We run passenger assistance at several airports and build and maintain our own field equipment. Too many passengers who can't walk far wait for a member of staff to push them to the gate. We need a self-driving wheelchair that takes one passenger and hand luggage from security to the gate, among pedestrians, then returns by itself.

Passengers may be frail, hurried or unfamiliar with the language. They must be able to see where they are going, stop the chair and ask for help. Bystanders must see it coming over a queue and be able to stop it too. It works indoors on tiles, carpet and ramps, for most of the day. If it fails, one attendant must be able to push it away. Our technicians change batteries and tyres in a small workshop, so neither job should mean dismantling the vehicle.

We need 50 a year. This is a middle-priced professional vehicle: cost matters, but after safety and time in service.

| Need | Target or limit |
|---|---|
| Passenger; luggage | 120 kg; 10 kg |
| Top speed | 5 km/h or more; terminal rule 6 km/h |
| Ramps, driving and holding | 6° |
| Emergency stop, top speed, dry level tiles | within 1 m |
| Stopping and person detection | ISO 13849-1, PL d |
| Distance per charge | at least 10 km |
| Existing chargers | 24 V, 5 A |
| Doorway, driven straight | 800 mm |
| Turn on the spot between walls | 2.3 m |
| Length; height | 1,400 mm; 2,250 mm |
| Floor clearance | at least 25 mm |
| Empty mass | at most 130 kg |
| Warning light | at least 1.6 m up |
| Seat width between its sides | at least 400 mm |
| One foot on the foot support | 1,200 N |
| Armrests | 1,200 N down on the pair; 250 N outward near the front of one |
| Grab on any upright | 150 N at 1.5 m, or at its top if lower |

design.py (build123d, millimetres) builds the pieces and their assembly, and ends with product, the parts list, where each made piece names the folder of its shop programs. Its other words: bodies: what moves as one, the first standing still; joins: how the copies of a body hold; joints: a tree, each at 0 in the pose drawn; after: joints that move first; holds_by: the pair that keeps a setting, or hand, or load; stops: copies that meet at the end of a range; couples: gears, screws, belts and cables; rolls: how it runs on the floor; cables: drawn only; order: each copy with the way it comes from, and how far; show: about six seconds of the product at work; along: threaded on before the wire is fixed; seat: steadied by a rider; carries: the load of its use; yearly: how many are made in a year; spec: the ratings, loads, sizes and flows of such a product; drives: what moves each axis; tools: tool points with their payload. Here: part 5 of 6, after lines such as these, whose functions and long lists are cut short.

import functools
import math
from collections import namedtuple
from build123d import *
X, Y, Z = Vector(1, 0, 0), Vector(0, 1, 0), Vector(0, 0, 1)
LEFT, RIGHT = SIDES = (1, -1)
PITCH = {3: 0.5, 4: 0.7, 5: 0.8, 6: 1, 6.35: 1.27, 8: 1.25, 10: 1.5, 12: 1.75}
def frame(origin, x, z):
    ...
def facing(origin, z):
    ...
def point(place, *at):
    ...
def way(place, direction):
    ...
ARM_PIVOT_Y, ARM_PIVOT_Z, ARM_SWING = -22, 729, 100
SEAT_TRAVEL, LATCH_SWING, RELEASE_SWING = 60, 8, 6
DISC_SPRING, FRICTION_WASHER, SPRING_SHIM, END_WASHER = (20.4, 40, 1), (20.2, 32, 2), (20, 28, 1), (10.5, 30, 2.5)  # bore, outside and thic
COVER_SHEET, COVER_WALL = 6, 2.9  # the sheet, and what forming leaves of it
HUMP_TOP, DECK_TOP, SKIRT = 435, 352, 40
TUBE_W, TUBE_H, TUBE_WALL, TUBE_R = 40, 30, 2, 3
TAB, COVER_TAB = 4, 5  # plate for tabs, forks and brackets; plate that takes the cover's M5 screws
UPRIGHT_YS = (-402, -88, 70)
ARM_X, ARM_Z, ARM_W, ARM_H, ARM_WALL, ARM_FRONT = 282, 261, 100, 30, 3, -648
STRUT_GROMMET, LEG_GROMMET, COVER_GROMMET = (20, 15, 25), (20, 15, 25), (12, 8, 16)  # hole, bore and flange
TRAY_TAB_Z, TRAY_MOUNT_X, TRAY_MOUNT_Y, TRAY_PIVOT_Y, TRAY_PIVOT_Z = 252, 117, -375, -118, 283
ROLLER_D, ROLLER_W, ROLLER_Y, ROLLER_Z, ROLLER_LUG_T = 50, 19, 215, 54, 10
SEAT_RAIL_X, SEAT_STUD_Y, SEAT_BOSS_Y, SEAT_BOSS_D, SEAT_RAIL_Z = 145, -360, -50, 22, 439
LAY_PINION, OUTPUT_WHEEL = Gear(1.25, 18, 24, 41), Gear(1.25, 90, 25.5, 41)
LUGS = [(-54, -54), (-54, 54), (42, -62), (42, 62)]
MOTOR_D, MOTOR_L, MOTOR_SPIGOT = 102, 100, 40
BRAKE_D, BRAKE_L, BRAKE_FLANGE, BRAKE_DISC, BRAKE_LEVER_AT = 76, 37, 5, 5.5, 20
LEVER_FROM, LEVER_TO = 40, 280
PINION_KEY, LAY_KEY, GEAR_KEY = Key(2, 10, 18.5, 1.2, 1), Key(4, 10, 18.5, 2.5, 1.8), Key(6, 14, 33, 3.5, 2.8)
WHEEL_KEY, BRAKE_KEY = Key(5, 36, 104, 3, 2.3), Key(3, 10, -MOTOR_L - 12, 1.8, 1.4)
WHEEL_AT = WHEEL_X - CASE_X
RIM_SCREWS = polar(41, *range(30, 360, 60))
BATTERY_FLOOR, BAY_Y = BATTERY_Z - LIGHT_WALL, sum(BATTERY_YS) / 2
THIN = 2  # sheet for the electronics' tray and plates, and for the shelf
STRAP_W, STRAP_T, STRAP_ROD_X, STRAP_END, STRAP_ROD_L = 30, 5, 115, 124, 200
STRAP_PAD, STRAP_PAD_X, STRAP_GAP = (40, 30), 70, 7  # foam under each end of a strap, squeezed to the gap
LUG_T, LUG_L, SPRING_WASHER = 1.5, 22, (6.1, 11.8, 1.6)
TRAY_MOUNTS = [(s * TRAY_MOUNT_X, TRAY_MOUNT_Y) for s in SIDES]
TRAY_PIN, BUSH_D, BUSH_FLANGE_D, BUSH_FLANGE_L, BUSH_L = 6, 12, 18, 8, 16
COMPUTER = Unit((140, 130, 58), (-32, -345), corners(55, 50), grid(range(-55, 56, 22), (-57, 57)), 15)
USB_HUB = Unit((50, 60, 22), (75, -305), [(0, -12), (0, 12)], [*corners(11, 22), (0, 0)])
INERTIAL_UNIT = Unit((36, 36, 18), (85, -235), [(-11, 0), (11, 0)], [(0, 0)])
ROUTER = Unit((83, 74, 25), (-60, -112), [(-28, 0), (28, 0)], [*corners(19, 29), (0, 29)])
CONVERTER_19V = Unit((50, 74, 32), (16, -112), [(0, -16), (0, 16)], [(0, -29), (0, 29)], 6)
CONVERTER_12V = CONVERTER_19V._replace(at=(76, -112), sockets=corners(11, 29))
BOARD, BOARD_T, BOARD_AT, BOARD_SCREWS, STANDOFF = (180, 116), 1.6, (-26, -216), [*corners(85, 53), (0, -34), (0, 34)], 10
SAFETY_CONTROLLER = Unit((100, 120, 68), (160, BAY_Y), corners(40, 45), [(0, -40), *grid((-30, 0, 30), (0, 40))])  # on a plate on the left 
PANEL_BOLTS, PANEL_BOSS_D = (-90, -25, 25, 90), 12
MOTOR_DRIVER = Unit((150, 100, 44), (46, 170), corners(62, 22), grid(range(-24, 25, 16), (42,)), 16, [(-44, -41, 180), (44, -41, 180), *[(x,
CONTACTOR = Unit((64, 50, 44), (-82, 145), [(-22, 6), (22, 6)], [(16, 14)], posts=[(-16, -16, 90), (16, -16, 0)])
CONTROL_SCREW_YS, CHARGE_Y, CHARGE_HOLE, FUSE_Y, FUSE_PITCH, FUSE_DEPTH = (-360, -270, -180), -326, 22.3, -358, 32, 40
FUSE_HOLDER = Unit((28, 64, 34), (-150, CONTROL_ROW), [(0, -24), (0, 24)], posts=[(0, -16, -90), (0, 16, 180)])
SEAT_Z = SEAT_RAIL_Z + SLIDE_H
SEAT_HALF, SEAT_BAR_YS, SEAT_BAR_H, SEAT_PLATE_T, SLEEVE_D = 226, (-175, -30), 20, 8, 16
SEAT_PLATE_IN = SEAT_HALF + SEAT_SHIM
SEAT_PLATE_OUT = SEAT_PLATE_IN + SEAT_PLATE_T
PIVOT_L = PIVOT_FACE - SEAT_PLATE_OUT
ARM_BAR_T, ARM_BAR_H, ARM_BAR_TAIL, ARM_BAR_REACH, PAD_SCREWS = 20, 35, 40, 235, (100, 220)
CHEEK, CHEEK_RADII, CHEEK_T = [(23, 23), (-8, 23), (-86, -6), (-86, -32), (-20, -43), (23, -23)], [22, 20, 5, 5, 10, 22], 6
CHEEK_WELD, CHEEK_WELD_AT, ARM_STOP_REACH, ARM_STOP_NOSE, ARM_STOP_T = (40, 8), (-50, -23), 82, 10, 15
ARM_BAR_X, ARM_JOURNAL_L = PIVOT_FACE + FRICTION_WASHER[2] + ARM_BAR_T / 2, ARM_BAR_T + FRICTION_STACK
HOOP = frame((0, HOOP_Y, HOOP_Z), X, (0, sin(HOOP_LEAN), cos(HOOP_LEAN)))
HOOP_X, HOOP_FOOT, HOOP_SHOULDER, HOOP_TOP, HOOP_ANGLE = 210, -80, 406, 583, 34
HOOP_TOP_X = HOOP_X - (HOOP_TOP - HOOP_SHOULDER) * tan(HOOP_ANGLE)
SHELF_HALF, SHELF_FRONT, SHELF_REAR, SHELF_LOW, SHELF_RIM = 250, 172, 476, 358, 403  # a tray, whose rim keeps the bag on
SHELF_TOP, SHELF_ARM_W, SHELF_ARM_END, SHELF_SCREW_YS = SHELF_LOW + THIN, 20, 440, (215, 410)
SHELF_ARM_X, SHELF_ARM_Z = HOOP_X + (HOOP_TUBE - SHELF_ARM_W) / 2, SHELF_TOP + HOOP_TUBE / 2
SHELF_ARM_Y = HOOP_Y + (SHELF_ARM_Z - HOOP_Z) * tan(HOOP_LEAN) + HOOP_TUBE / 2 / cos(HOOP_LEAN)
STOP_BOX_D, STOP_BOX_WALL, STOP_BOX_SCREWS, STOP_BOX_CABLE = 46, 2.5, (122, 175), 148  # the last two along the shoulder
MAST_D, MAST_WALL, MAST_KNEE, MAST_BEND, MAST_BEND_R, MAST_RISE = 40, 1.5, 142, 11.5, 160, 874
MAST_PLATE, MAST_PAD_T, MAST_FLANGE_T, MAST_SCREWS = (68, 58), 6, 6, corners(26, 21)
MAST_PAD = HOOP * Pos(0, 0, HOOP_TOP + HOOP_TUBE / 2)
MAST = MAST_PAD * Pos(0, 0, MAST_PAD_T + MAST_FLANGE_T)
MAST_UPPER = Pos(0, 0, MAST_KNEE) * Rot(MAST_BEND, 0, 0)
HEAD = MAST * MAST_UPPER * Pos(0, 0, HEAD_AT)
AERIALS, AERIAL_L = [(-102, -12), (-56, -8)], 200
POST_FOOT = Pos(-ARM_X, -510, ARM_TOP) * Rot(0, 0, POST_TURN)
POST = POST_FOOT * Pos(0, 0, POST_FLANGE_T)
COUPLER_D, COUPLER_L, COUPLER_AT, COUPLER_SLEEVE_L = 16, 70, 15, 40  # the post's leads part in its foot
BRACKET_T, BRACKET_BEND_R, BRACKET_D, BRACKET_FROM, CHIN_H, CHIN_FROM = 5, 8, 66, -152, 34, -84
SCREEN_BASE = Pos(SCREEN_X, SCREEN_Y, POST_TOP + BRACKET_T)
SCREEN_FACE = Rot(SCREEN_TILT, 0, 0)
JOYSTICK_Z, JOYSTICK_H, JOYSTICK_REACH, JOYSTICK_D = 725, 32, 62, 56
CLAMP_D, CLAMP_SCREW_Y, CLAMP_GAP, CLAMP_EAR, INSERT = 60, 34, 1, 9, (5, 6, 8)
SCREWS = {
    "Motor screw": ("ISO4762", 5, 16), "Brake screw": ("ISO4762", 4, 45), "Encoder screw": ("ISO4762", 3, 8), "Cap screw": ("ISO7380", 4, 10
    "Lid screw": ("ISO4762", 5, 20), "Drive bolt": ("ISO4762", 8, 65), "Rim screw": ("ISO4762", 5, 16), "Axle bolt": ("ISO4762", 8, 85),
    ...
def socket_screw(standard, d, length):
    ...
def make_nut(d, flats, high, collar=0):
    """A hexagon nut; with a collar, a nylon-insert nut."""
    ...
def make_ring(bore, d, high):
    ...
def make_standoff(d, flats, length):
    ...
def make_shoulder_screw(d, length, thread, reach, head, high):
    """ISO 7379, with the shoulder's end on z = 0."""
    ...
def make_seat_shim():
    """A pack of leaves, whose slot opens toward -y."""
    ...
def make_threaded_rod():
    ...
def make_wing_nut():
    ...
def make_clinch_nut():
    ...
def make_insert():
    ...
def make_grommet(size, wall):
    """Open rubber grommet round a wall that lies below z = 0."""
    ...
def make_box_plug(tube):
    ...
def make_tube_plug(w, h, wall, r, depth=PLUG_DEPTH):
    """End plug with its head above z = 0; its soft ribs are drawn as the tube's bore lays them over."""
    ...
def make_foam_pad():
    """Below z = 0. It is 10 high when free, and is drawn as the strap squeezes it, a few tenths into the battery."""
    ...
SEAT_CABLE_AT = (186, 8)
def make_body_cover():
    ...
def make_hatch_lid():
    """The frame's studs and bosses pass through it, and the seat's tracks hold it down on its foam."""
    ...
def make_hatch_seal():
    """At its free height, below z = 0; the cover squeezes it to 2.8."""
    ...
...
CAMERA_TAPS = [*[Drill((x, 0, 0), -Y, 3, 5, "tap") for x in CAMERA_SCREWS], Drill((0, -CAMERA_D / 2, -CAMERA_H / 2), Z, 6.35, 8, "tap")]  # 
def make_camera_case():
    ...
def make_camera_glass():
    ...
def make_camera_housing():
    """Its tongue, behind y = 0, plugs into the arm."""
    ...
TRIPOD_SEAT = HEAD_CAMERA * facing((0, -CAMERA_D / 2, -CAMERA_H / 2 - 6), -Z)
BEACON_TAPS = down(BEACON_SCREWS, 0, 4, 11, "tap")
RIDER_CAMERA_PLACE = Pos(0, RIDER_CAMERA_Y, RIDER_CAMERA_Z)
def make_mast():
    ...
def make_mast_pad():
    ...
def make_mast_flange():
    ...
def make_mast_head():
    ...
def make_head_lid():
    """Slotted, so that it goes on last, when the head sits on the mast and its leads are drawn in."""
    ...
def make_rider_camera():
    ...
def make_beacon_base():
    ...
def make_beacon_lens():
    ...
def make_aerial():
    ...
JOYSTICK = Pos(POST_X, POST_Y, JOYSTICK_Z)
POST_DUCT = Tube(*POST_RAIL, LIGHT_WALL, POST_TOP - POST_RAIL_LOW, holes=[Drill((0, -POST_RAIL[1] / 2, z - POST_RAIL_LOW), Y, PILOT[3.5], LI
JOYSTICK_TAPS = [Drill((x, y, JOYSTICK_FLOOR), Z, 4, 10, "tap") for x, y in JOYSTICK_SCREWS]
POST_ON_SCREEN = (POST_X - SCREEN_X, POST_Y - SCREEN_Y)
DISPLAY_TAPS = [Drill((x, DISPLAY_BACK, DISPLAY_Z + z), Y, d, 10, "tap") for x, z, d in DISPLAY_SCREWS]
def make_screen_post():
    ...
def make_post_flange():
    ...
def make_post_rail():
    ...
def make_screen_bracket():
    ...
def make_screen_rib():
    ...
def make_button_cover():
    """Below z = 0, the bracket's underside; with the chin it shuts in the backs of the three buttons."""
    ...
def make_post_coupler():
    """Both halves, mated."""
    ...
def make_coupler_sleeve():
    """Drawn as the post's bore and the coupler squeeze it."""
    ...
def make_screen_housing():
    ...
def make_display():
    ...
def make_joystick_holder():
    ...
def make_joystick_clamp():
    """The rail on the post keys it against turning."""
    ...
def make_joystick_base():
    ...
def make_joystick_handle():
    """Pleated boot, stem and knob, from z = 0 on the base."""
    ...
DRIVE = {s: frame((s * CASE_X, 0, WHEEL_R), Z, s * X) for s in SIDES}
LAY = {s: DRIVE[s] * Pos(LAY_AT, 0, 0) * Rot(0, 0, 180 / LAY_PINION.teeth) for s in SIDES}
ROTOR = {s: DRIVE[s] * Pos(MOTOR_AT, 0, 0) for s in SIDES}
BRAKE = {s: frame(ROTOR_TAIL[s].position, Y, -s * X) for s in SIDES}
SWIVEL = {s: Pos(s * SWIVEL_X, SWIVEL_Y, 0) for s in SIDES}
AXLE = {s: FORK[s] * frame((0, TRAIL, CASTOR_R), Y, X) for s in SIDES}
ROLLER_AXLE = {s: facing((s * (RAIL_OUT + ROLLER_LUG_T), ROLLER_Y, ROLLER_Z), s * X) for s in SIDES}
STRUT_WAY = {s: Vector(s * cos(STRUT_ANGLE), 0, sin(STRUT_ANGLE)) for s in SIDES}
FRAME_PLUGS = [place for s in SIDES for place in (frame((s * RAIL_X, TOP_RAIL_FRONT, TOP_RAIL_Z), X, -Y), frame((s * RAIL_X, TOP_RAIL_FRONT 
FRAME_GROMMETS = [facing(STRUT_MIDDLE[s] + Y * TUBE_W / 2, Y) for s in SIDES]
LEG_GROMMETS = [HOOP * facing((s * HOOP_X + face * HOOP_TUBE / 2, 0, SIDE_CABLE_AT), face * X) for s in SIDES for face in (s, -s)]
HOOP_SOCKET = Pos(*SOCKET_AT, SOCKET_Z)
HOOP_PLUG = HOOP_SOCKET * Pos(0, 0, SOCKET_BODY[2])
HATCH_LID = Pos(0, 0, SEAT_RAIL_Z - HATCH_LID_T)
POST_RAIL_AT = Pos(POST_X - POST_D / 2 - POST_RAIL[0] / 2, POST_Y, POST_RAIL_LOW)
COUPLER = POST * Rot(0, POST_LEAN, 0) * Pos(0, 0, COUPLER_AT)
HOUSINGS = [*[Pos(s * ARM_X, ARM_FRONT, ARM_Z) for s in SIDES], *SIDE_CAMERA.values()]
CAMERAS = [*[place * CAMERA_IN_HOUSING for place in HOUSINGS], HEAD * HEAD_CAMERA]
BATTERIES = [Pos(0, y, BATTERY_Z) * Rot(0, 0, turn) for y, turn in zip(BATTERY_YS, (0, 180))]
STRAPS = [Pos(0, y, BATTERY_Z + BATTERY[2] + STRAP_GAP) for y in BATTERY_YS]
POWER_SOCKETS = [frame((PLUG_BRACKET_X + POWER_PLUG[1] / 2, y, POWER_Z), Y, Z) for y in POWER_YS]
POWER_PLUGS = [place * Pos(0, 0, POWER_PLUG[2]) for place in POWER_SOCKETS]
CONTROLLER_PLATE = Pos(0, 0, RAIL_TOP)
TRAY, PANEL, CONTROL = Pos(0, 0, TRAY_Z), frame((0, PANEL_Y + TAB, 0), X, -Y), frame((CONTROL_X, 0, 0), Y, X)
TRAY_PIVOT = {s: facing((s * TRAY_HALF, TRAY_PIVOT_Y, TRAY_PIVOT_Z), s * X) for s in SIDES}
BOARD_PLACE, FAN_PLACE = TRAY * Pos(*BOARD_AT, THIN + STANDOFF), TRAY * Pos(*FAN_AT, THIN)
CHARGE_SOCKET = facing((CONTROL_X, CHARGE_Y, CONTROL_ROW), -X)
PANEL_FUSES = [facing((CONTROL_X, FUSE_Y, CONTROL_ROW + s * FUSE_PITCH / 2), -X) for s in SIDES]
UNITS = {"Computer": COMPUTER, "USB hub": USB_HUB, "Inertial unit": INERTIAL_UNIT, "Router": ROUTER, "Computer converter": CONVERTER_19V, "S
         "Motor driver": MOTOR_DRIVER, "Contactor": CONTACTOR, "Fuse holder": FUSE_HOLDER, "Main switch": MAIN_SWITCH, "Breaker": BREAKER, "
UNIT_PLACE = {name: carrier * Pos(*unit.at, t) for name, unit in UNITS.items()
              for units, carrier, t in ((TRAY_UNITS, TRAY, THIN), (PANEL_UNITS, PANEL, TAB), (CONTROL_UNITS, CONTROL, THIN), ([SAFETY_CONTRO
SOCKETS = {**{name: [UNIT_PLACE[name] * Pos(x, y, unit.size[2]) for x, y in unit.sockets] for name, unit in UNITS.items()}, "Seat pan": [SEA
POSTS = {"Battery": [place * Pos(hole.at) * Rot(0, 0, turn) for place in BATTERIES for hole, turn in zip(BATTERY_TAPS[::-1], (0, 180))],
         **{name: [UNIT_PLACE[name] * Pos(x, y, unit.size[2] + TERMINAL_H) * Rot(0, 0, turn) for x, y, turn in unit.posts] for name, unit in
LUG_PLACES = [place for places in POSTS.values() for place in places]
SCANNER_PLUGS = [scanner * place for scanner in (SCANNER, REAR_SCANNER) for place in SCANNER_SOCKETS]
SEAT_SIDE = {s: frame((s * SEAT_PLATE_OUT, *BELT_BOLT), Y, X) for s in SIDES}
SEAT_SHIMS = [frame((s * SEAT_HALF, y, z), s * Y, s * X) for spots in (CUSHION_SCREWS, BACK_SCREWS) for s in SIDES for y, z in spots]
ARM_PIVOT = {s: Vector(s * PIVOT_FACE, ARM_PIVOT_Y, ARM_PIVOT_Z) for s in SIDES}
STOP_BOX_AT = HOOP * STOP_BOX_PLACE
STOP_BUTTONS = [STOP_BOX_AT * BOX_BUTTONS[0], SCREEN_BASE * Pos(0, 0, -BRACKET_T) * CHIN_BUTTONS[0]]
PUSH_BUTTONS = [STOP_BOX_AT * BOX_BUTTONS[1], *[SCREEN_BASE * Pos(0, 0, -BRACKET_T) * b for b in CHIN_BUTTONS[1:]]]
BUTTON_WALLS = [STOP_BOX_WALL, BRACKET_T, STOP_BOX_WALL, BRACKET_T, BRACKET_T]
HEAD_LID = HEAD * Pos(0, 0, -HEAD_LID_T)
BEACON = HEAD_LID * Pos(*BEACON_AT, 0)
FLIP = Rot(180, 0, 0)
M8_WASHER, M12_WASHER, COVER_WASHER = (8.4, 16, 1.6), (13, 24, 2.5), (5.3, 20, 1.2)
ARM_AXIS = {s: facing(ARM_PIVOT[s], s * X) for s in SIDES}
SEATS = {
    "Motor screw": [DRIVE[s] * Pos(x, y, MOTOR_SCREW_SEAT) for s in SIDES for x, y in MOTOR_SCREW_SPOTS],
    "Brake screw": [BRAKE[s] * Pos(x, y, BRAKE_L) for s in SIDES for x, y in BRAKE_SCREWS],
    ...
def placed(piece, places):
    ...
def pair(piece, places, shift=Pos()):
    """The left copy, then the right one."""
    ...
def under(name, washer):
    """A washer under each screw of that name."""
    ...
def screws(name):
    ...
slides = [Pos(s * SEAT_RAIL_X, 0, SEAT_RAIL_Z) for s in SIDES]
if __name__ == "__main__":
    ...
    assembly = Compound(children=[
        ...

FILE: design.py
        *placed(make_lead_plug(), SCANNER_PLUGS),  # Scanner plug
        *screws("Scanner screw"),  # Scanner screw
        *screws("Rear scanner screw"),  # Rear scanner screw

        *placed(make_battery(), BATTERIES),  # Battery

        *placed(make_battery_strap(), [place * frame((-STRAP_END, 0, 0), Y, X) for place in STRAPS]),  # Battery strap
        *placed(make_foam_pad(), [place * Pos(s * STRAP_PAD_X, 0, 0) for place in STRAPS for s in SIDES]),  # Strap pad
        *placed(make_clinch_nut(), [Pos(x, y, BATTERY_FLOOR) * FLIP for x, y in STRAP_RODS]),  # Clinch nut
        *placed(make_threaded_rod(), [Pos(x, y, BATTERY_FLOOR - 4 + STRAP_ROD_L) for x, y in STRAP_RODS]),  # Strap rod
        *placed(make_wing_nut(), [place * Pos(s * STRAP_ROD_X, 0, STRAP_T) for place in STRAPS for s in SIDES]),  # Strap nut
        *placed(make_cable_lug(), LUG_PLACES),  # Cable lug
        *under("Terminal screw", SPRING_WASHER),  # Terminal washer
        *screws("Terminal screw"),  # Terminal screw
        *placed(make_terminal_boot(), LUG_PLACES),  # Terminal boot
        *placed(make_battery_socket(), POWER_SOCKETS),  # Battery socket
        *placed(make_battery_plug(), POWER_PLUGS),  # Battery plug
        *screws("Battery socket screw"),  # Battery socket screw
        CONTROLLER_PLATE * make_controller_plate(),  # Controller plate-1
        UNIT_PLACE["Safety controller"] * make_unit(SAFETY_CONTROLLER),  # Safety controller-1
        *screws("Controller screw"),  # Controller screw
        *screws("Controller plate screw"),  # Controller plate screw
        *placed(make_rubber_buffer(), [Pos(x, y, TRAY_TAB_Z + TAB) for x, y in TRAY_MOUNTS]),  # Tray buffer
        *pair(make_pivot_bush(), TRAY_PIVOT),  # Pivot bush
        *pair(make_shoulder_screw(TRAY_PIN, BUSH_L, 5, 9.5, 10, 4.5), TRAY_PIVOT),  # Tray pivot
        *pair(make_nut(5, 8, 4.7, 1.5), TRAY_PIVOT, FLIP * Pos(0, 0, THIN)),  # Tray pivot nut
        TRAY * make_electronics_tray(),  # Electronics tray-1
        UNIT_PLACE["Computer"] * make_unit(COMPUTER),  # Computer-1
        UNIT_PLACE["USB hub"] * make_unit(USB_HUB),  # USB hub-1
        UNIT_PLACE["Inertial unit"] * make_unit(INERTIAL_UNIT),  # Inertial unit-1
        UNIT_PLACE["Router"] * make_unit(ROUTER),  # Router-1
        UNIT_PLACE["Computer converter"] * make_unit(CONVERTER_19V),  # Computer converter-1
        UNIT_PLACE["Sensor converter"] * make_unit(CONVERTER_12V),  # Sensor converter-1
        FAN_PLACE * make_fan_frame(),  # Fan frame-1
        FAN_PLACE * make_fan_rotor(),  # Fan rotor-1
        BOARD_PLACE * make_safety_board(),  # Safety board-1
        *placed(make_standoff(3, 5.5, STANDOFF), [BOARD_PLACE * Pos(x, y, -STANDOFF) for x, y in BOARD_SCREWS]),  # Board standoff
        *screws("Tray screw"),  # Tray screw
        *screws("Unit screw"),  # Unit screw
        *screws("Fan screw"),  # Fan screw
        *screws("Board screw"),  # Board screw
        PANEL * make_service_panel(),  # Service panel-1
        UNIT_PLACE["Motor driver"] * make_unit(MOTOR_DRIVER),  # Motor driver-1
        UNIT_PLACE["Contactor"] * make_unit(CONTACTOR),  # Contactor-1
        CONTROL * make_control_panel(),  # Control panel-1
        UNIT_PLACE["Fuse holder"] * make_unit(FUSE_HOLDER),  # Fuse holder-1
        UNIT_PLACE["Breaker"] * make_breaker(),  # Breaker-1
        UNIT_PLACE["Main switch"] * make_main_switch(),  # Main switch-1
        CHARGE_SOCKET * make_panel_device(22, 30, 24, 8, 30),  # Charge socket-1
        CHARGE_SOCKET * FLIP * Pos(0, 0, THIN) * make_nut(22, 28, 5),  # Panel nut-1
        PANEL_FUSES[0] * make_panel_device(16, 20, 14, 12, FUSE_DEPTH),  # Control fuse-1
        PANEL_FUSES[1] * make_panel_device(16, 20, 14, 12, FUSE_DEPTH),  # Charge fuse-1
        *placed(make_nut(16, 19, 4), [place * FLIP * Pos(0, 0, THIN) for place in PANEL_FUSES]),  # Fuse nut
        *placed(make_lead_plug(), [place for places in SOCKETS.values() for place in places]),  # Lead plug
        *screws("Panel screw"),  # Panel screw
        *screws("Panel bolt"),  # Panel bolt
        *screws("Control screw"),  # Control screw
        *screws("Control panel screw"),  # Control panel screw
        HOOP_SOCKET * make_hoop_socket(),  # Hoop socket-1
        HOOP_SOCKET * make_socket_seal(),  # Socket seal-1
        HOOP_PLUG * make_hoop_plug(),  # Hoop plug-1
        *screws("Socket screw"),  # Socket screw

        make_body_cover(),  # Body cover-1
        Pos(*SEAT_CABLE_AT, HUMP_TOP) * make_grommet(COVER_GROMMET, COVER_WALL),  # Cover grommet-1
        *under("Cover screw", COVER_WASHER),  # Cover washer
        *screws("Cover screw"),  # Cover screw
        HATCH_LID * make_hatch_lid(),  # Hatch lid-1
        HATCH_LID * make_hatch_seal(),  # Hatch seal-1

        *placed(make_slide_track(), slides),  # Slide track
        *placed(make_slide_runner(), slides),  # Slide runner
        make_release_bar(),  # Release bar-1
        *screws("Slide screw"),  # Slide screw
        *placed(make_seat_bar(), [frame((-SEAT_PLATE_IN, y, SEAT_Z + SEAT_BAR_H / 2), Z, X) for y in SEAT_BAR_YS]),  # Seat bar
        *placed(make_seat_sleeve(), [Pos(s * SEAT_RAIL_X, y, SEAT_Z) for y in SEAT_BAR_YS for s in SIDES]),  # Seat sleeve
        *placed(make_seat_plate(), [frame((x, 0, 0), Y, X) for x in (SEAT_PLATE_IN, -SEAT_PLATE_OUT)]),  # Seat plate
        *placed(make_pivot_boss(), [facing(ARM_PIVOT[s] - X * s * PIVOT_L, s * X) for s in SIDES]),  # Pivot boss
        *placed(make_arm_cheek(), [frame((x, ARM_PIVOT_Y, ARM_PIVOT_Z), Y, X) for x in (CHEEK_X, -CHEEK_X - CHEEK_T)]),  # Arm cheek
        *placed(make_arm_stop(), [frame((x, ARM_PIVOT_Y, ARM_PIVOT_Z), Y, X) for x in (CHEEK_X + CHEEK_T, -CHEEK_X - CHEEK_T - ARM_STOP_T)]),  # Arm stop
        *under("Seat bolt", M8_WASHER),  # Seat washer
        *screws("Seat bolt"),  # Seat bolt
        make_seat_pan(),  # Seat pan-1
        make_seat_cushion(),  # Seat cushion-1
        make_backrest(),  # Backrest-1
        *placed(make_seat_shim(), SEAT_SHIMS),  # Seat shim
        *screws("Seat screw"),  # Seat screw
        *placed(make_arm_bar(), [frame((s * ARM_BAR_X, ARM_PIVOT_Y + ARM_BAR_TAIL, ARM_PIVOT_Z), X, -Y) for s in SIDES]),  # Arm bar
        *pair(make_ring(*SPRING_SHIM), ARM_AXIS, Pos(0, 0, FRICTION_WASHER[2] + ARM_BAR_T)),  # Arm shim
        *under("Arm screw", END_WASHER),  # Arm washer
        *screws("Arm screw"),  # Arm screw
        make_arm_pad(LEFT),  # Left arm pad-1
        make_arm_pad(RIGHT),  # Right arm pad-1
        *screws("Pad screw"),  # Pad screw
        SEAT_SIDE[LEFT] * make_belt_retractor(),  # Belt retractor-1
        frame(SEAT_SIDE[RIGHT].position, -Y, -X) * Rot(0, 0, 28) * make_belt_buckle(),  # Belt buckle-1
        *screws("Belt bolt"),  # Belt bolt

        *placed(make_hoop_leg(), [HOOP * frame((s * HOOP_X, 0, HOOP_FOOT), -s * X, Z) for s in SIDES]),  # Hoop leg
        HOOP * SHOULDER[LEFT] * make_left_shoulder(),  # Left shoulder-1
        HOOP * SHOULDER[RIGHT] * make_right_shoulder(),  # Right shoulder-1
        HOOP * frame((-HOOP_TOP_X, 0, HOOP_TOP), -Z, X) * make_hoop_bar(),  # Hoop bar-1
        MAST_PAD * make_mast_pad(),  # Mast pad-1
        *placed(make_shelf_arm(), [frame((s * SHELF_ARM_X, SHELF_ARM_Y, SHELF_ARM_Z), Z, Y) for s in SIDES]),  # Shelf arm
        *placed(make_box_plug(SHELF_ARM), [frame((s * SHELF_ARM_X, SHELF_ARM_END, SHELF_ARM_Z), Z, Y) for s in SIDES]),  # Shelf arm plug
        *placed(make_camera_shelf(), [Pos(0, 0, CAMERA_SHELF_Z), Pos(0, 0, CAMERA_SHELF_Z + ARM_WALL) * Rot(0, 180, 0)]),  # Camera shelf
        *placed(make_grommet(LEG_GROMMET, TUBE_WALL), LEG_GROMMETS),  # Leg grommet
        *screws("Hoop screw"),  # Hoop screw
        Pos(0, 0, SHELF_LOW) * make_shelf(),  # Shelf-1
        *screws("Shelf screw"),  # Shelf screw
        STOP_BOX_AT * make_stop_box(),  # Stop box-1
        STOP_BOX_AT * Pos(0, 0, -STOP_BOX_D - STOP_BOX_WALL) * make_stop_box_lid(),  # Stop box lid-1
        *screws("Box screw"),  # Box screw
        *screws("Box lid screw"),  # Box lid screw
        *placed(make_panel_device(16, 22, 16, 5, 32), STOP_BUTTONS),  # Stop button
        *placed(make_stop_head(), STOP_BUTTONS),  # Stop button head
        *placed(make_panel_device(16, 20, 14, 12, 18), PUSH_BUTTONS),  # Push button
        *placed(make_nut(16, 19, 4), [place * FLIP * Pos(0, 0, wall) for place, wall in zip(STOP_BUTTONS + PUSH_BUTTONS, BUTTON_WALLS)]),  # Button nut

        *placed(make_camera_housing(), HOUSINGS),  # Camera housing
        *placed(make_camera_case(), CAMERAS),  # Camera case
        *placed(make_camera_glass(), CAMERAS),  # Camera glass
        *screws("Camera screw"),  # Camera screw
        *screws("Housing screw"),  # Housing screw

        MAST * make_mast(),  # Mast-1
        MAST * Pos(0, 0, -MAST_FLANGE_T) * make_mast_flange(),  # Mast flange-1
        *screws("Mast screw"),  # Mast screw
        MAST * MAST_UPPER * Pos(0, 0, MAST_RISE) * make_tube_plug(MAST_D, MAST_D, MAST_WALL, MAST_D / 2),  # Mast plug-1
        HEAD * make_mast_head(),  # Mast head-1
        HEAD_LID * make_head_lid(),  # Head lid-1
        HEAD * RIDER_CAMERA_PLACE * make_rider_camera(),  # Rider camera-1
        HEAD * TRIPOD_SEAT * socket_screw("ISO4762", 6.35, 12.7),  # Tripod screw-1
        BEACON * make_beacon_base(),  # Beacon base-1
        BEACON * make_beacon_lens(),  # Beacon lens-1
        *placed(make_aerial(), [HEAD_LID * Pos(x, y, 0) for x, y in AERIALS]),  # Aerial
        *placed(make_nut(6, 10, 3.2), [HEAD * Pos(x, y, 0) for x, y in AERIALS]),  # Aerial nut
        *screws("Beacon screw"),  # Beacon screw
        *screws("Head screw"),  # Head screw
        *screws("Collar screw"),  # Collar screw

        POST * make_screen_post(),  # Screen post-1
        POST_FOOT * make_post_flange(),  # Post flange-1
        POST_RAIL_AT * make_post_rail(),  # Post rail-1
        POST_RAIL_AT * FLIP * make_box_plug(POST_DUCT),  # Post rail plug-1
        SCREEN_BASE * Pos(0, 0, -BRACKET_T) * make_screen_bracket(),  # Screen bracket-1
        SCREEN_BASE * frame((0, POST_ON_SCREEN[1] + BRACKET_T / 2, 0), X, -Y) * make_screen_rib(),  # Screen rib-1
        SCREEN_BASE * Pos(0, 0, -BRACKET_T) * make_button_cover(),  # Button cover-1
        *screws("Button cover screw"),  # Button cover screw
        *screws("Rail screw"),  # Rail screw
        COUPLER * make_post_coupler(),  # Post coupler-1
        COUPLER * Pos(0, 0, (COUPLER_L - COUPLER_SLEEVE_L) / 2) * make_coupler_sleeve(),  # Coupler sleeve-1
        *screws("Post screw"),  # Post screw
        SCREEN_BASE * SCREEN_FACE * make_screen_housing(),  # Screen housing-1
        SCREEN_BASE * SCREEN_FACE * make_display(),  # Display-1
        *screws("Display screw"),  # Display screw
        *screws("Lead clamp screw"),  # Lead clamp screw
        *screws("Screen screw"),  # Screen screw
        JOYSTICK * make_joystick_holder(),  # Joystick holder-1
        JOYSTICK * make_joystick_clamp(),  # Joystick clamp-1
        JOYSTICK * Pos(JOYSTICK_REACH, 0, 0) * make_joystick_base(),  # Joystick base-1
        JOYSTICK * Pos(JOYSTICK_REACH, 0, JOYSTICK_H + 12) * make_joystick_handle(),  # Joystick handle-1
        *screws("Clamp screw"),  # Clamp screw
        *placed(make_insert(), [JOYSTICK * facing((CLAMP_EAR, s * CLAMP_SCREW_Y, JOYSTICK_H / 2), X) for s in SIDES]),  # Clamp insert
        *screws("Joystick screw"),  # Joystick screw
    ])


# ================================================================ the product
BLACK, PRINTED, ZINC = "black paint", "black plastic", "zinc steel"
S235, ALUMINIUM, SHEET_ALUMINIUM, GEAR_STEEL = "mild steel S235", "aluminium 6061-T6", "aluminium 5052-H32", "case-hardening steel 16MnCr5"


def made(material, finish, *names):
    return {name: {"folder": name.lower().replace(" ", "_").replace("-", "_"), "material": material, "finish": finish} for name in names}


def bought(what, material, finish, grams, *threads):
    return {"bought": what, "material": material, "finish": finish, "grams": grams, **({"threads": [t for group in threads for t in group]} if threads else {})}


def female(holes):
    return [{"male": False, "d": h.d, "pitch": PITCH[h.d], "from": list(h.at), "to": list(Vector(h.at) + h.along * h.depth)} for h in holes]


def thread(male, d, pitch, low, high):
    return [{"male": male, "d": d, "pitch": pitch, "from": [0, 0, high], "to": [0, 0, low]}]


def key_piece(key):
    return bought(f"parallel key DIN6885 A {key.width} x {key.width} x {key.length}, steel C45", "steel C45", "bright steel", round(key.width ** 2 * key.length * 0.0075, 1))


def unit_piece(name, what, finish, grams, material="aluminium"):
    return {name: bought(what, material, finish, grams, female(unit_taps(UNITS[name])))}


MOTOR_NAME = "permanent-magnet DC motor 24 V 350 W, 3000 rpm, 1.1 N m, 102 x 100, double shaft"
BRAKE_NAME = "spring-applied brake 2 N m, 24 V 15 W, bore 10, with a latching, monitored hand release"
ENCODER_NAME = "incremental safety kit encoder 5 V, 500 lines, bore 8, PL d, with a second output"
CASTOR_NAME = "castor wheel 200 x 50, polyurethane on nylon, seats for two 6001, 100 kg"
CAMERA_NAME = "stereo depth camera 90 x 25 x 25, USB 3, 5 V 3.5 W"
SEAT_NAME = "industrial seat base 470, vinyl over foam on a steel pan, with seat switch"
SLIDE_NAME = "pair of latching seat slides 380, 60 travel, with a sprung release bar"
FAN_NAME = "axial fan 60 x 60 x 25, 24 V 2 W, with finger guards"
STOP_NAME = "emergency stop switch with a shallow 30 mm mushroom, M16, twist release, 2 NC"
BEACON_NAME = "LED beacon 66 mm, amber, 24 V 3 W"
JOYSTICK_NAME = "Hall-effect joystick, two axes with two opposed outputs each, 5 V"
BRIGHT_SCREWS = ("Cover screw", "Display screw", "Axle bolt", "Button cover screw", "Rail screw", "Lead clamp screw")
BLACK_SCREWS = ("Slide screw", "Seat bolt", "Seat screw", "Belt bolt", "Pad screw", "Hoop screw", "Mast screw", "Post screw", "Clamp screw", "Pod screw", "Hinge bolt", "Arm screw")

PIECES = {
    **made(S235, BLACK, "Side rail", "Cross tube", "Panel boss", "Top tie", "Head tube", "Arm cap", "Post pad", "Gusset", "Upright", "Top rail", "Hoop spigot", "Spigot strip", "Drive plate",
           "Nose tab", "Rail cap", "Tray tab", "Cover stay", "Roller lug", "Seat boss", "Scanner plate", "Battery tray", "Fork leg", "Front bridge", "Plug bracket",
           "Seat bar", "Seat sleeve", "Arm cheek", "Arm stop", "Hoop leg", "Left shoulder", "Right shoulder", "Hoop bar", "Mast pad", "Shelf arm", "Camera shelf", "Mast", "Mast flange",
           "Screen post", "Post flange", "Post rail", "Seat stud", "Pivot tab", "Socket plate", "Heel stop"),
    **made("structural steel S355", BLACK, "Front tube", "Strut", "Left arm", "Right arm", "Hoop carrier", "Fork crown", "Footplate", "Foot rib", "Seat plate", "Screen bracket", "Cross rib", "Screen rib",
           "Hinge bracket", "Pivot boss"),
    **made(ALUMINIUM, "aluminium", "Gear case", "Gear lid", "Wheel hub", "Arm bar", "Battery strap"),
    **made(SHEET_ALUMINIUM, "aluminium", "Rim ring", "Electronics tray", "Service panel", "Control panel", "Controller plate"),
    **made(SHEET_ALUMINIUM, "#8d8a86 paint", "Shelf"),
    **made(SHEET_ALUMINIUM, BLACK, "Head lid", "Hatch lid", "Scanner bracket"),
    **made(GEAR_STEEL, "bright steel", "Motor pinion", "First wheel", "Layshaft", "Output wheel"),
    **made("alloy steel 42CrMo4", "blackened steel", "Output shaft", "Stem"),
    **made("free-cutting steel 11SMnPb30", ZINC, "Stem collar", "Stem spacer", "Hub spacer", "Axle spacer"),
    **made("free-cutting steel 11SMnPb30", "blackened steel", "Hinge sleeve"),
    **made("acetal (POM)", PRINTED, "Anti-tip roller"),
    **made("ABS", "white plastic", "Body cover"),
    **made("ASA", "white paint", "Pod"),
    **made("ASA", PRINTED, "Camera housing"),
    **made("PA12", PRINTED, "Mast head", "Screen housing", "Stop box", "Stop box lid", "Joystick holder", "Joystick clamp", "Brake cap", "Button cover"),
    **made("rubber", "black rubber", "Foot mat"),
    **made("FR4", "green plastic", "Safety board"),
    **{name: {"bought": f"TAPPING {d}x{length}" if standard == "TAPPING" else f"{standard} M{d}x{length}", **({"finish": "blackened steel" if name in BLACK_SCREWS else ZINC} if name in BLACK_SCREWS + BRIGHT_SCREWS else {})}
       for name, (standard, d, length) in SCREWS.items()},
    **{f"{name} bearing {ring}": {"bought": f"BEARING {size}"} for ring in ("inner", "outer")
       for name, size in (("Layshaft", 6000), ("Tail", 6203), ("Wheel", 6204), ("Swivel", 6204), ("Top", 6203), ("Castor", 6001))},
    "Case dowel": {"bought": f"ISO2338 {DOWEL}x{DOWEL_L}"},
    **{f"{name} washer": {"bought": f"ISO7089 M{d}"} for name, d in (("Wheel", 12), ("Stem", 12), ("Seat", 8))},
    "Axle washer": {"bought": "ISO7089 M8", "finish": ZINC},
    "Wheel nut": {"bought": "ISO7040 M12"},
    "Axle nut": {"bought": "ISO7040 M8", "finish": ZINC},
    "Tray pivot nut": {"bought": "ISO7040 M5"},
    "Strap rod": {"bought": f"ROD M6x{STRAP_ROD_L}"},
    "Strap nut": {"bought": "DIN315 M6"},
    "Stem nut": {"bought": "ISO4035 M12x1"},
    "Aerial nut": {"bought": "ISO4035 M6"},
    "Clamp insert": {"bought": "INSERT M5x8"},
    "Clinch nut": {"bought": "CLINCH M6"},
    "Pinion key": key_piece(PINION_KEY),
    "Layshaft key": key_piece(LAY_KEY),
    "Gear key": key_piece(GEAR_KEY),
    "Wheel key": key_piece(WHEEL_KEY),
    "Brake key": key_piece(BRAKE_KEY),
    "Roller pin": bought("shoulder screw 10 x 20, M8, ISO 7379, 12.9", "alloy steel 12.9", "blackened steel", 27, thread(True, 8, 1.25, -13, 0)),
    "Tray pivot": bought("shoulder screw 6 x 16, M5, ISO 7379, 12.9", "alloy steel 12.9", "blackened steel", 7, thread(True, 5, 0.8, -9.5, 0)),
    "Disc spring": bought("disc spring DIN 2093 C, 40 x 20.4 x 1, 1020 N", "spring steel 51CrV4", "blackened steel", 7.3) | {"flexible": True},
    "Friction washer": bought("friction washer 20.2 x 32 x 2, phenolic laminate", "phenolic laminate", "#2b2420 plastic", 1.4),
    **{f"{name} shim": bought("shim ring 20 x 28 x 1, steel, DIN 988", "steel strip, cold rolled", "steel", 2.4) for name in ("Arm", "Hinge", "Gear")},
    "Arm washer": bought("large or penny washer ISO7093 M10, 30 x 2.5, zinc steel", "mild steel", ZINC, 12.2),
    "Seat shim": bought("slotted shims 20 x 20 for M6, leaves of 0.5 and 1, packed to suit from 0 to 5", "stainless steel 304", "blackened steel", 6),
    "Pinion circlip": bought("shaft circlip DIN 471 8 x 0.8, groove 7.6 x 0.9", "spring steel", "blackened steel", 0.24) | {"flexible": True},
    "Swivel circlip": bought("bore circlip DIN 472 47 x 1.75, groove 49.5 x 1.85", "spring steel", "blackened steel", 6.5) | {"flexible": True},
    "Tripod screw": bought("socket cap screw 1/4-20 x 1/2 inch", "stainless steel 304", "stainless steel", 6, thread(True, 6.35, 1.27, -12.7, 0)),
    "Cover washer": bought("large or penny washer M5, 20 x 1.2, black steel", "mild steel", "blackened steel", 2.75),
    "Drive washer": bought("wedge-locking washer pair M8, 8.7 x 13.5 x 2.5", "hardened steel", ZINC, 1.5),
    "Terminal washer": bought("spring lock washer M6, DIN 127 B, 6.1 x 11.8 x 1.6", "zinc steel", ZINC, 0.9),
    "Hub shim": bought("support washer 17 x 24 x 1.5, hardened spring steel, DIN 988 SS", "spring steel", "steel", 2.7),
    "Board standoff": bought("hexagon standoff M3 x 10, female-female, 5.5 across flats, brass", "brass", "brass", 1.8, thread(False, 3, 0.5, 0, STANDOFF)),
    "Panel nut": bought("panel nut M22 x 1.5", "PA6", "grey plastic", 2, thread(False, 22, 1.5, 0, 5)),
    **{f"{name} nut": bought("panel nut M16 x 1", "PA6", PRINTED, 1, thread(False, 16, 1, 0, 4)) for name in ("Button", "Fuse")},
    "Shaft seal": bought("rotary shaft seal 20 x 35 x 7, type A, nbr", "rubber", "black rubber", 10),
    **{f"{name} grommet": bought(f"rubber grommet for a {hole} mm hole, {hole} x {bore}, {panel} mm panel", "rubber", "black rubber", grams) | {"flexible": True}
       for name, (hole, bore, _), panel, grams in (("Frame", STRUT_GROMMET, 3, 2.2), ("Leg", LEG_GROMMET, 2, 2), ("Cover", COVER_GROMMET, 3, 1))},
    **{f"{name} plug": bought(f"tube end plug or cap, plug for tube {size}", "polyethylene", PRINTED, grams) for name, size, grams in (
        ("Frame", "40 x 30 x 1-2.5", 7), ("Shelf arm", "30 x 20 x 1-2.5", 3.5), ("Post rail", "20 x 10 x 1-2", 1.5), ("Mast", "dia. 40 x 1-2.5", 7), ("Swivel", "dia. 35 x 1-2.5", 6))},
    **{f"{name} tie": bought("black nylon cable tie 4.8 wide, 220 N, closed round a tube and its loom", "pa66", PRINTED, 1.5) | {"flexible": True} for name in ("Front", "Rear")},
    "Hatch seal": bought("self-adhesive EPDM foam strip 10 x 4", "foam", "black rubber", 8),
    "Socket seal": bought("self-adhesive EPDM foam strip 10 x 6", "foam", "black rubber", 4),
    "Coupler sleeve": bought("foam tube 46 x 15, 40 long", "foam", "black rubber", 3),
    "Pivot bush": bought("flanged rubber bush 6 x 12 x 16, 70 Shore A", "rubber", "black rubber", 3),
    "Strap pad": bought("self-adhesive EPDM foam pad 30 x 40 x 10", "foam", "black rubber", 2),
    "Terminal boot": bought("rubber terminal boot for an M6 lug", "rubber", "black rubber", 3),
    "Drive motor": bought(MOTOR_NAME, "steel", "dark grey paint", 1650, female(MOTOR_TAPS)),
    "Motor armature": bought(MOTOR_NAME, "steel", "copper", 1050),
    "Brake body": bought(BRAKE_NAME, "mild steel S235", ZINC, 754, female(BRAKE_TAPS)),
    "Release yoke": bought(BRAKE_NAME, "mild steel S235", ZINC, 15, female(YOKE_TAP)),
    "Brake disc": bought(BRAKE_NAME, "steel hub, aluminium disc with linings", "dark grey paint", 53),
    "Release lever": bought(f"brake release rod M6 x {LEVER_TO - LEVER_FROM} with ball knob", "steel", ZINC, 58, thread(True, 6, 1, 0, 12)),
    "Encoder body": bought(ENCODER_NAME, "PBT-GF30", PRINTED, 16),
    "Encoder disc": bought(ENCODER_NAME, "aluminium", "aluminium", 4),
    "Drive tyre": bought("foam-filled tyre 3.00-4, 260 x 85, 120 kg", "rubber", "#2a2a2c rubber", 1500),
    "Castor rim": bought(CASTOR_NAME, "PA6-GF30", PRINTED, 290),
    "Castor tyre": bought(CASTOR_NAME, "polyurethane rubber", "#2a2a2c rubber", 380),
    "Laser scanner": bought("safety laser scanner 80 x 80 x 84, type 3, PL d, 270 degrees, 24 V 6 W, two tested outputs, eight field sets on three pairs of inputs, Ethernet",
                            "aluminium", PRINTED, 500, female(SCANNER_TOP_TAPS + SCANNER_BACK_TAPS)),
    "Battery": bought("sealed lead battery 12 V 40 Ah, 197 x 165 x 170, M6 terminals, with a handle", "ABS", "dark grey plastic", 13000, female(BATTERY_TAPS)),
    "Cable lug": bought("crimped cable lug M6, 6 to 10 mm2", "copper", "tin", 6),
    **{f"Battery {half}": bought(f"keyed, shrouded two-pole battery {half}, 120 A, with contacts for 10 mm2", "PC", "red plastic", 40) for half in ("socket", "plug")},
    "Motor plug": bought("keyed latching two-pole plug, 50 A, crimped to two 6 mm2 leads", "PA6", PRINTED, 12),
    "Tray buffer": bought("rubber buffer mount 15 x 15 M4, stud and tapped hole", "rubber on steel plates", "black rubber", 8, thread(True, 4, 0.7, -10, 0), female(BUFFER_TAP)),
    **unit_piece("Computer", "fanless navigation computer with GPU, 19 V 60 W", "dark grey paint", 950),
    **unit_piece("USB hub", "powered USB 3 hub, 12 V 10 W", BLACK, 90),
    **unit_piece("Inertial unit", "inertial unit, 6 axes, USB", "#d9731a paint", 30),
    **unit_piece("Router", "Wi-Fi and LTE router, 12 V 6 W", "aluminium", 130),

    **unit_piece("Computer converter", "DC converter 24 V to 19 V, 5 A", "aluminium", 190),
    **unit_piece("Sensor converter", "DC converter 24 V to 12 V, 6 A", "aluminium", 190),
    **unit_piece("Motor driver", "two-channel DC motor driver 24 V, 50 A a channel, with encoder and precharge inputs and two-channel safe torque off", BLACK, 650),
    **unit_piece("Safety controller", "programmable safety controller, PL e, 24 V 5 W, 20 inputs, two test and two tested outputs, six signal outputs, speed and direction monitor for two encoders",
                 "yellow plastic", 355, "PA6"),
    **unit_piece("Contactor", "DC contactor 100 A with a mirror contact, coil 24 V 5 W", PRINTED, 300, "PBT-GF30"),
    **unit_piece("Fuse holder", "fuse holder with bolt-down fuse 80 A, 32 V", PRINTED, 50, "PBT-GF30"),
    **unit_piece("Breaker", "push-to-reset circuit breaker 70 A, 32 V DC, M6 terminals", PRINTED, 90, "PA6"),
    **unit_piece("Main switch", "battery isolating switch 100 A, M6 terminals", "red plastic", 130, "PA6"),
    "Fan frame": bought(FAN_NAME, "PBT-GF30", PRINTED, 35, female(FAN_TAPS)),
    "Fan rotor": bought(FAN_NAME, "PBT-GF30", "dark grey plastic", 22),
    **{f"{name} plug": bought("keyed latching plug, crimped to its lead", "PA6", finish, 2) for name, finish in (("Lead", "#d8d2c0 plastic"), ("Scanner", PRINTED))},
    "Hoop socket": bought("modular connector size 24 B, polyamide bulkhead housing with USB 3, coaxial and signal modules", "PA6-GF30", PRINTED, 150),
    "Hoop plug": bought("modular connector size 24 B, polyamide hood with USB 3, coaxial and signal modules", "PA6-GF30", PRINTED, 190),
    "Post coupler": bought("in-line push-pull connector pair 16 x 70, 26 poles", "PA6", PRINTED, 25),
    "Charge socket": bought("charging socket, 3 poles with drive inhibit, 24 V 5 A, 22 mm", "PA6", PRINTED, 25, thread(True, 22, 1.5, -14, 0)),
    **{f"{name} fuse": bought(f"panel fuse holder 16 mm with a 6.3 x 32 fuse, {amps} A, 32 V", "PA6", PRINTED, 15, thread(True, 16, 1, -14, 0)) for name, amps in (("Control", 10), ("Charge", 7.5))},
    "Slide track": bought(SLIDE_NAME, "steel", BLACK, 380),
    "Slide runner": bought(SLIDE_NAME, "steel", BLACK, 420, female(SLIDE_TAPS)),
    "Release bar": bought(SLIDE_NAME, "steel tube", BLACK, 110),
    "Seat pan": bought(SEAT_NAME, "steel", "#1c1c1d plastic", 2000, female(PAN_TAPS)),
    "Seat cushion": bought(SEAT_NAME, "vinyl over moulded polyurethane", "#1c1c1d plastic", 1100),
    "Backrest": bought("industrial seat backrest 440, vinyl over foam on a steel shell", "steel", "#1c1c1d plastic", 2500, female(BACK_TAPS)),
    "Left arm pad": bought("skinned polyurethane arm pad 410, left", "skinned polyurethane on a steel core", "#37373a plastic", 420, female(pad_taps(LEFT))),
    "Right arm pad": bought("skinned polyurethane arm pad 410, right", "skinned polyurethane on a steel core", "#37373a plastic", 420, female(pad_taps(RIGHT))),
    "Belt retractor": bought("lap belt with retractor and belt switch", "steel", PRINTED, 480),
    "Belt buckle": bought("lap belt buckle on a steel stalk", "steel", PRINTED, 170),
    "Stop button": bought(STOP_NAME, "PA6", PRINTED, 20, thread(True, 16, 1, -14, 0)),
    "Stop button head": bought(STOP_NAME, "PA6", "red plastic", 6),
    "Push button": bought("push button 16 mm, 1 NO, 24 V", "PA6", PRINTED, 10, thread(True, 16, 1, -14, 0)),
    "Camera case": bought(CAMERA_NAME, "aluminium", "aluminium", 68, female(CAMERA_TAPS)),
    "Camera glass": bought(CAMERA_NAME, "PC", PRINTED, 4),
    "Rider camera": bought("USB camera module 28 x 24, 5 V 1 W", "ABS", "dark grey plastic", 12),
    "Beacon base": bought(BEACON_NAME, "ABS", PRINTED, 60, female(BEACON_TAPS)),
    "Beacon lens": bought(BEACON_NAME, "PC", "#e8820c plastic", 25),
    "Aerial": bought("whip aerial 200, 2.4 and 5 GHz, bulkhead stud M6", "ABS", PRINTED, 18, thread(True, 6, 1, 0, 10)),
    "Display": bought("12 inch touch display with camera, microphone and speaker, VESA 100, 12 V 15 W", "aluminium", "#14161a plastic", 1200, female(DISPLAY_TAPS)),
    "Joystick base": bought(JOYSTICK_NAME, "PA6", PRINTED, 70, female(JOYSTICK_TAPS)),
    "Joystick handle": bought(JOYSTICK_NAME, "rubber", "black rubber", 30),
}

# ---------------------------------------------------------------- what moves, and what is joined
NAME = {LEFT: "left", RIGHT: "right"}


def each(name, count, first=1):
    return [f"{name}-{n}" for n in range(first, first + count)]


def of(side, name, count=1):
    """That side's copies of a piece."""
    return each(name, count, 1 + count * SIDES.index(side))


def one(side, name):
    return of(side, name)[0]


def some(side, *names):
    return [one(side, name) for name in names]


def numbers(vector):
    return [round(v, 4) for v in Vector(vector)]


def arm_friction(s):
    """The friction washer and both disc springs of an armrest; the footplate's come first."""
    k = SIDES.index(s)
    return [f"Friction washer-{2 + k}", *each("Disc spring", 2, 3 + 2 * k)]


def side_bodies(s):
    return {f"{NAME[s]} {body}": copies for body, copies in {
        "wheel": some(s, "Output shaft", "Output wheel", "Gear key", "Gear shim", "Hub shim", "Tail bearing inner", "Wheel bearing inner", "Wheel hub", "Wheel key", "Drive tyre", "Rim ring", "Wheel washer", "Wheel nut")
        + of(s, "Rim screw", len(RIM_SCREWS)),
        "layshaft": some(s, "Layshaft", "First wheel", "Layshaft key") + of(s, "Layshaft bearing inner", 2),
        "rotor": some(s, "Motor armature", "Motor pinion", "Pinion key", "Pinion circlip", "Brake disc", "Brake key", "Encoder disc"),
        "brake lever": some(s, "Release yoke", "Release lever"),
        "fork": some(s, "Fork crown", "Stem", "Stem collar", "Stem spacer", "Stem washer", "Stem nut", "Pod", "Hub spacer", "Axle nut", "Axle bolt", "Swivel bearing inner", "Top bearing inner")
        + [copy for name in ("Fork leg", "Castor bearing inner", "Axle spacer", "Axle washer", "Pod screw") for copy in of(s, name, 2)],
        "castor": some(s, "Castor rim", "Castor tyre") + of(s, "Castor bearing outer", 2),
        "roller": some(s, "Anti-tip roller"),
        "armrest": some(s, "Arm bar") + [f"{NAME[s].title()} arm pad-1"] + of(s, "Pad screw", 2),
    }.items()}


def hinge(name, on, moves, at, axis, **more):
    return {"name": name, "type": "hinge", "on": on, "moves": moves, "at": numbers(at), "axis": numbers(axis), **more}


def side_joints(s):
    side = NAME[s]
    return [hinge(f"{side} drive", "frame", f"{side} wheel", point(DRIVE[s], 0, 0, WHEEL_AT), X),
            hinge(f"{side} layshaft", "frame", f"{side} layshaft", point(LAY[s], 0, 0, LAY_PINION.low), X),
            hinge(f"{side} motor", "frame", f"{side} rotor", point(ROTOR[s], 0, 0, -MOTOR_L / 2), X),
            hinge(f"{side} release", "frame", f"{side} brake lever", point(BRAKE[s], LEVER_FROM, 0, BRAKE_LEVER_AT), -s * Z, range=[0, RELEASE_SWING], holds_by=some(s, "Brake body", "Release yoke")),
            hinge(f"{side} swivel", "frame", f"{side} fork", point(SWIVEL[s], 0, 0, ARM_Z), Z),
            hinge(f"{side} castor", f"{side} fork", f"{side} castor", AXLE[s].position, way(AXLE[s], Z)),
            hinge(f"{side} roller", "frame", f"{side} roller", point(ROLLER_AXLE[s], 0, 0, ROLLER_W / 2), X),
            hinge(f"{side} armrest", "seat", f"{side} armrest", (s * ARM_BAR_X, ARM_PIVOT_Y, ARM_PIVOT_Z), -X, range=[0, ARM_SWING], holds_by=[arm_friction(s)[0], one(s, "Arm bar")])]


def join(how, copy, *others):
    return [[copy, other, how] for other in others]


def side_joins(s):
    arm, shoulder, uprights = f"{NAME[s].title()} arm-1", f"{NAME[s].title()} shoulder-1", of(s, "Upright", len(UPRIGHT_YS))
    return [
        *join("weld", one(s, "Side rail"), "Front bridge-1", "Cross tube-1", "Battery tray-1", *uprights, *some(s, "Front tube", "Drive plate", "Rail cap", "Cover stay", "Roller lug")),
        *join("weld", one(s, "Strut"), arm, *some(s, "Front tube", "Gusset")),
        *join("weld", arm, *some(s, "Head tube", "Gusset", "Arm cap")),
        *join("weld", one(s, "Top rail"), "Top tie-1", *uprights, *some(s, "Seat stud", "Seat boss")),
        *join("weld", one(s, "Drive plate"), *uprights[1:]),
        *join("weld", "Hoop carrier-1", uprights[2], one(s, "Hoop spigot"), each("Rail cap", 2, 3)[SIDES.index(s)]),
        *join("weld", one(s, "Hoop spigot"), one(s, "Spigot strip")),
        *join("weld", one(s, "Front tube"), *some(s, "Nose tab", "Heel stop", "Hinge bracket")),
        *join("weld", "Front bridge-1", *some(s, "Front tube", "Hinge bracket")),
        *[[tab, upright, "weld"] for tab, upright in zip(some(s, "Tray tab", "Pivot tab"), uprights)],
        *join("weld", one(s, "Fork crown"), *of(s, "Fork leg", 2)),
        *join("weld", one(s, "Foot rib"), "Footplate-1", "Cross rib-1"),
        *join("weld", one(s, "Seat plate"), *each("Seat bar", 2), one(s, "Pivot boss")),
        *join("weld", one(s, "Arm cheek"), *some(s, "Pivot boss", "Arm stop")),
        *join("weld", one(s, "Hoop leg"), shoulder, *some(s, "Shelf arm", "Camera shelf")),
        *join("weld", "Hoop bar-1", shoulder),
        *join("weld", one(s, "Seat bar"), *of(s, "Seat sleeve", 2)),
        *join("press", one(s, "Top rail"), *of(s, "Frame plug", 2)),
        *join("press", one(s, "Shelf arm"), one(s, "Shelf arm plug")),
        *join("press", one(s, "Gear case"), *of(s, "Case dowel", 2)),
        *join("press", one(s, "Gear lid"), one(s, "Shaft seal")),
        *join("snap", one(s, "Pinion circlip"), one(s, "Motor armature")),
        *join("press", one(s, "Motor armature"), *some(s, "Brake disc", "Encoder disc")),
        *join("press", one(s, "Layshaft"), one(s, "First wheel"), *of(s, "Layshaft bearing inner", 2)),
        *join("press", one(s, "Output shaft"), *some(s, "Output wheel", "Tail bearing inner", "Wheel bearing inner")),
        *join("press", one(s, "Head tube"), *some(s, "Swivel bearing outer", "Swivel plug")),
        *join("snap", one(s, "Swivel circlip"), one(s, "Head tube")),
        *join("press", one(s, "Fork crown"), one(s, "Stem")),
        *[[spacer, ring, "press"] for spacer, ring in zip(of(s, "Axle spacer", 2), of(s, "Castor bearing inner", 2))],
        *join("press", one(s, "Pivot tab"), one(s, "Pivot bush")),
        *join("press", one(s, "Castor rim"), *of(s, "Castor bearing outer", 2)),
        *join("press", one(s, "Battery"), *of(s, "Terminal boot", 2)),
        *[[*some(s, *halves), "press"] for halves in (("Battery socket", "Battery plug"), ("Drive motor", "Motor plug"))],  # latched
        *join("press", one(s, "Laser scanner"), *of(s, "Scanner plug", 2)),
        *join("glue", one(s, "Battery strap"), *of(s, "Strap pad", 2)),
        *[[grommet, wall, "snap"] for grommet, wall in zip(of(s, "Frame grommet") + of(s, "Leg grommet", 2), some(s, "Strut", "Hoop leg", "Hoop leg"))],
        *join("tie", one(s, "Front tie"), uprights[0]),
        *join("tie", one(s, "Rear tie"), one(s, "Top rail")),
        *join("clamp", one(s, "Wheel hub"), one(s, "Drive tyre")),
    ]


def plugs(*units):
    """The lead plugs of these units, each with its unit."""
    owners = [name for name, places in SOCKETS.items() for _ in places]
    return [(f"Lead plug-{k + 1}", f"{name}-1") for k, name in enumerate(owners) if name in units]


def posts(*units):
    """The numbers of these units' lugs, washers, screws and boots, each with its unit's name."""
    return [(k, name) for k, name in enumerate((name for name, places in POSTS.items() for _ in places), 1) if name in units]


# ---------------------------------------------------------------- order of assembly
def put(copies, direction=Z, travel=30):
    return {"put": [copies] if isinstance(copies, str) else list(copies), "from": numbers(direction), "travel": travel}


def group(name, first, *steps):
    return {"group": name, "steps": [{"put": [first] if isinstance(first, str) else first}, *steps]}


def drive_in(name, copies=None):
    """The screws of that name, or these copies of it: a step for each direction."""
    steps = {}
    for copy, seat in zip(each(name, len(SEATS[name])), SEATS[name]):
        if copies is None or copy in copies:
            steps.setdefault(tuple(numbers(way(seat, Z))), []).append(copy)
    return [put(same, direction, SCREWS[name][2] + 8) for direction, same in steps.items()]


def drive_side(s, name):
    return drive_in(name, of(s, name, len(SEATS[name]) // 2))


def rings(s, name, k=0, count=1):
    return [of(s, f"{name} bearing {ring}", count)[k] for ring in ("inner", "outer")]


def weld_frame():
    steps = [{"put": ["Front bridge-1"]}, put(each("Front tube", 2), -Y), put(each("Hinge bracket", 2), -Y, 45), put("Scanner plate-1", Z, 40),
             put(each("Side rail", 2), Y, 45), put("Cross tube-1", Z, 40), put("Battery tray-1", Z, 70), put(each("Upright", 6)), put(each("Top rail", 2)),
             put("Top tie-1", Z, 40), put("Socket plate-1"), put(each("Panel boss", len(PANEL_BOLTS)), Y, 45), put("Hoop carrier-1", Y), put(each("Hoop spigot", 2)), put(each("Spigot strip", 2), way(HOOP, Z), 65),
             put(each("Seat stud", 2) + each("Seat boss", 2)), put(each("Nose tab", 2)), put(each("Rail cap", 2) + each("Tray tab", 2), Y), put(each("Pivot tab", 2), -Y),
             put(each("Cover stay", 2) + each("Heel stop", 2), -Z), put("Plug bracket-1")]
    for s in SIDES:  # each head tube is welded into its arm, and bored, before the arm goes on the frame
        steps += [group(f"{NAME[s]} arm", f"{NAME[s].title()} arm-1", put(one(s, "Head tube"), -Z, 45)), put(one(s, "Strut"), STRUT_WAY[s]), put(f"@{NAME[s]} arm"), put(one(s, "Gusset"), (s, 0, -1)),
                  put([*some(s, "Drive plate", "Roller lug"), each("Rail cap", 2, 3)[SIDES.index(s)]], s * X)]
    return steps + [put("Post pad-1", Y, 105), put(each("Arm cap", 2), Y), put(each("Clinch nut", 4), -Z, 10),
                    *[put(copy, way(place, Z), 18) for copy, place in zip(each("Frame plug", 4) + each("Frame grommet", 2), FRAME_PLUGS + FRAME_GROMMETS)]]


def fit_drive(s):
    side, out = NAME[s], s * X
    return [
        group(f"{side} motor", some(s, "Drive motor", "Motor armature"), put(some(s, "Pinion key", "Brake key"), Z, 10), put(one(s, "Motor pinion"), out, 20), put(one(s, "Pinion circlip"), out, 10),
              put(some(s, "Brake body", "Brake disc", "Release yoke"), -out, 60), *drive_side(s, "Brake screw"), put(some(s, "Encoder body", "Encoder disc"), -out, 20), *drive_side(s, "Encoder screw"),
              put(one(s, "Brake cap"), -out, 65), *drive_side(s, "Cap screw")),
        group(f"{side} layshaft", one(s, "Layshaft"), put(one(s, "Layshaft key"), way(LAY[s], X), 10), put(one(s, "First wheel"), -out),
              put(rings(s, "Layshaft", 0, 2), -out, 15), put(rings(s, "Layshaft", 1, 2), out, 15)),
        group(f"{side} output shaft", one(s, "Output shaft"), put(one(s, "Gear key"), Z, 10), put(one(s, "Output wheel"), out, 125), put(one(s, "Gear shim"), out, 110),
              put(rings(s, "Tail"), -out, 15), put(rings(s, "Wheel"), out, 110)),
        group(f"{side} gears", f"@{side} layshaft", put(f"@{side} output shaft", -Z, 40)),
        group(f"{side} gearmotor", one(s, "Gear case"), put(of(s, "Case dowel", 2), out, 15), put(f"@{side} motor", -out), *drive_side(s, "Motor screw"),
              put(f"@{side} gears", out, 55), put(one(s, "Gear lid"), out, 110), *drive_side(s, "Lid screw"),
              put(one(s, "Shaft seal"), out, 95), put(one(s, "Hub shim"), out, 70), put(one(s, "Wheel key"), Z, 10)),
        put(f"@{side} gearmotor", out, 220), put(of(s, "Drive washer", len(LUGS)), out), *drive_side(s, "Drive bolt"),
        group(f"{side} wheel", one(s, "Wheel hub"), put(one(s, "Drive tyre"), out, 75), put(one(s, "Rim ring"), out), *drive_side(s, "Rim screw")),
        put(f"@{side} wheel", out, 85), put(one(s, "Wheel washer"), out), put(one(s, "Wheel nut"), out),
        put(one(s, "Anti-tip roller"), out), put(one(s, "Roller pin"), out, 40),
    ]


def fit_castor(s):
    side, axle, washers, spacers = NAME[s], way(AXLE[s], Z), of(s, "Axle washer", 2), of(s, "Axle spacer", 2)
    return [
        group(f"{side} castor", some(s, "Castor rim", "Castor tyre"), put(rings(s, "Castor", 1, 2), -axle, 12), put(spacers[1], -axle, 20), put(one(s, "Hub spacer"), axle, 55),
              put(rings(s, "Castor", 0, 2), axle, 12), put(spacers[0], axle, 20)),
        group(f"{side} fork", one(s, "Fork crown"), put(of(s, "Fork leg", 2), -Z), put(one(s, "Stem"), -Z, 205), put(one(s, "Stem collar"), Z, 75), put(one(s, "Pod"), Z, 245), *drive_side(s, "Pod screw"),
              put(f"@{side} castor", -Z, 160), put(washers[0], axle), put(one(s, "Axle bolt"), axle, 105), put(washers[1], -axle), put(one(s, "Axle nut"), -axle)),
        put(rings(s, "Top"), -Z, 60), put(one(s, "Stem spacer"), -Z, 50), put(rings(s, "Swivel"), -Z, 25), put(one(s, "Swivel circlip"), -Z, 10),
        put(f"@{side} fork", -Z, 75), put(one(s, "Stem washer"), Z, 15), put(one(s, "Stem nut"), Z, 15), put(one(s, "Swivel plug"), Z, 18),
    ]


def fit_footplate():
    """The friction washer drops in while the plate is still free to slide sideways."""
    return [put("Laser scanner-1", -Y, 90), *drive_in("Scanner screw"), put(each("Scanner plug", 2), Y, 15),
            group("footplate", "Footplate-1", put("Cross rib-1", -Z), put(each("Foot rib", 2), -Z, 45), put("Foot mat-1")),
            group("sprung sleeve", "Hinge sleeve-1", *[put(copy, -X, 20) for copy in (*each("Disc spring", 2)[::-1], "Hinge shim-1")]),
            put("@footplate", -Y, 60), put("Friction washer-1", Z, 40), put("@sprung sleeve", X, 17), put("Hinge sleeve-2", -X, 17), *drive_in("Hinge bolt")]


def bolt_leads(direction, chosen):
    """The heavy leads' lugs, on these posts."""
    def copies(name):
        return [f"{name}-{k}" for k, _ in chosen]

    return [put(copies("Cable lug"), direction, 10), put(copies("Terminal washer"), direction, 10), *drive_in("Terminal screw", copies("Terminal screw")), put(copies("Terminal boot"), direction, 20)]
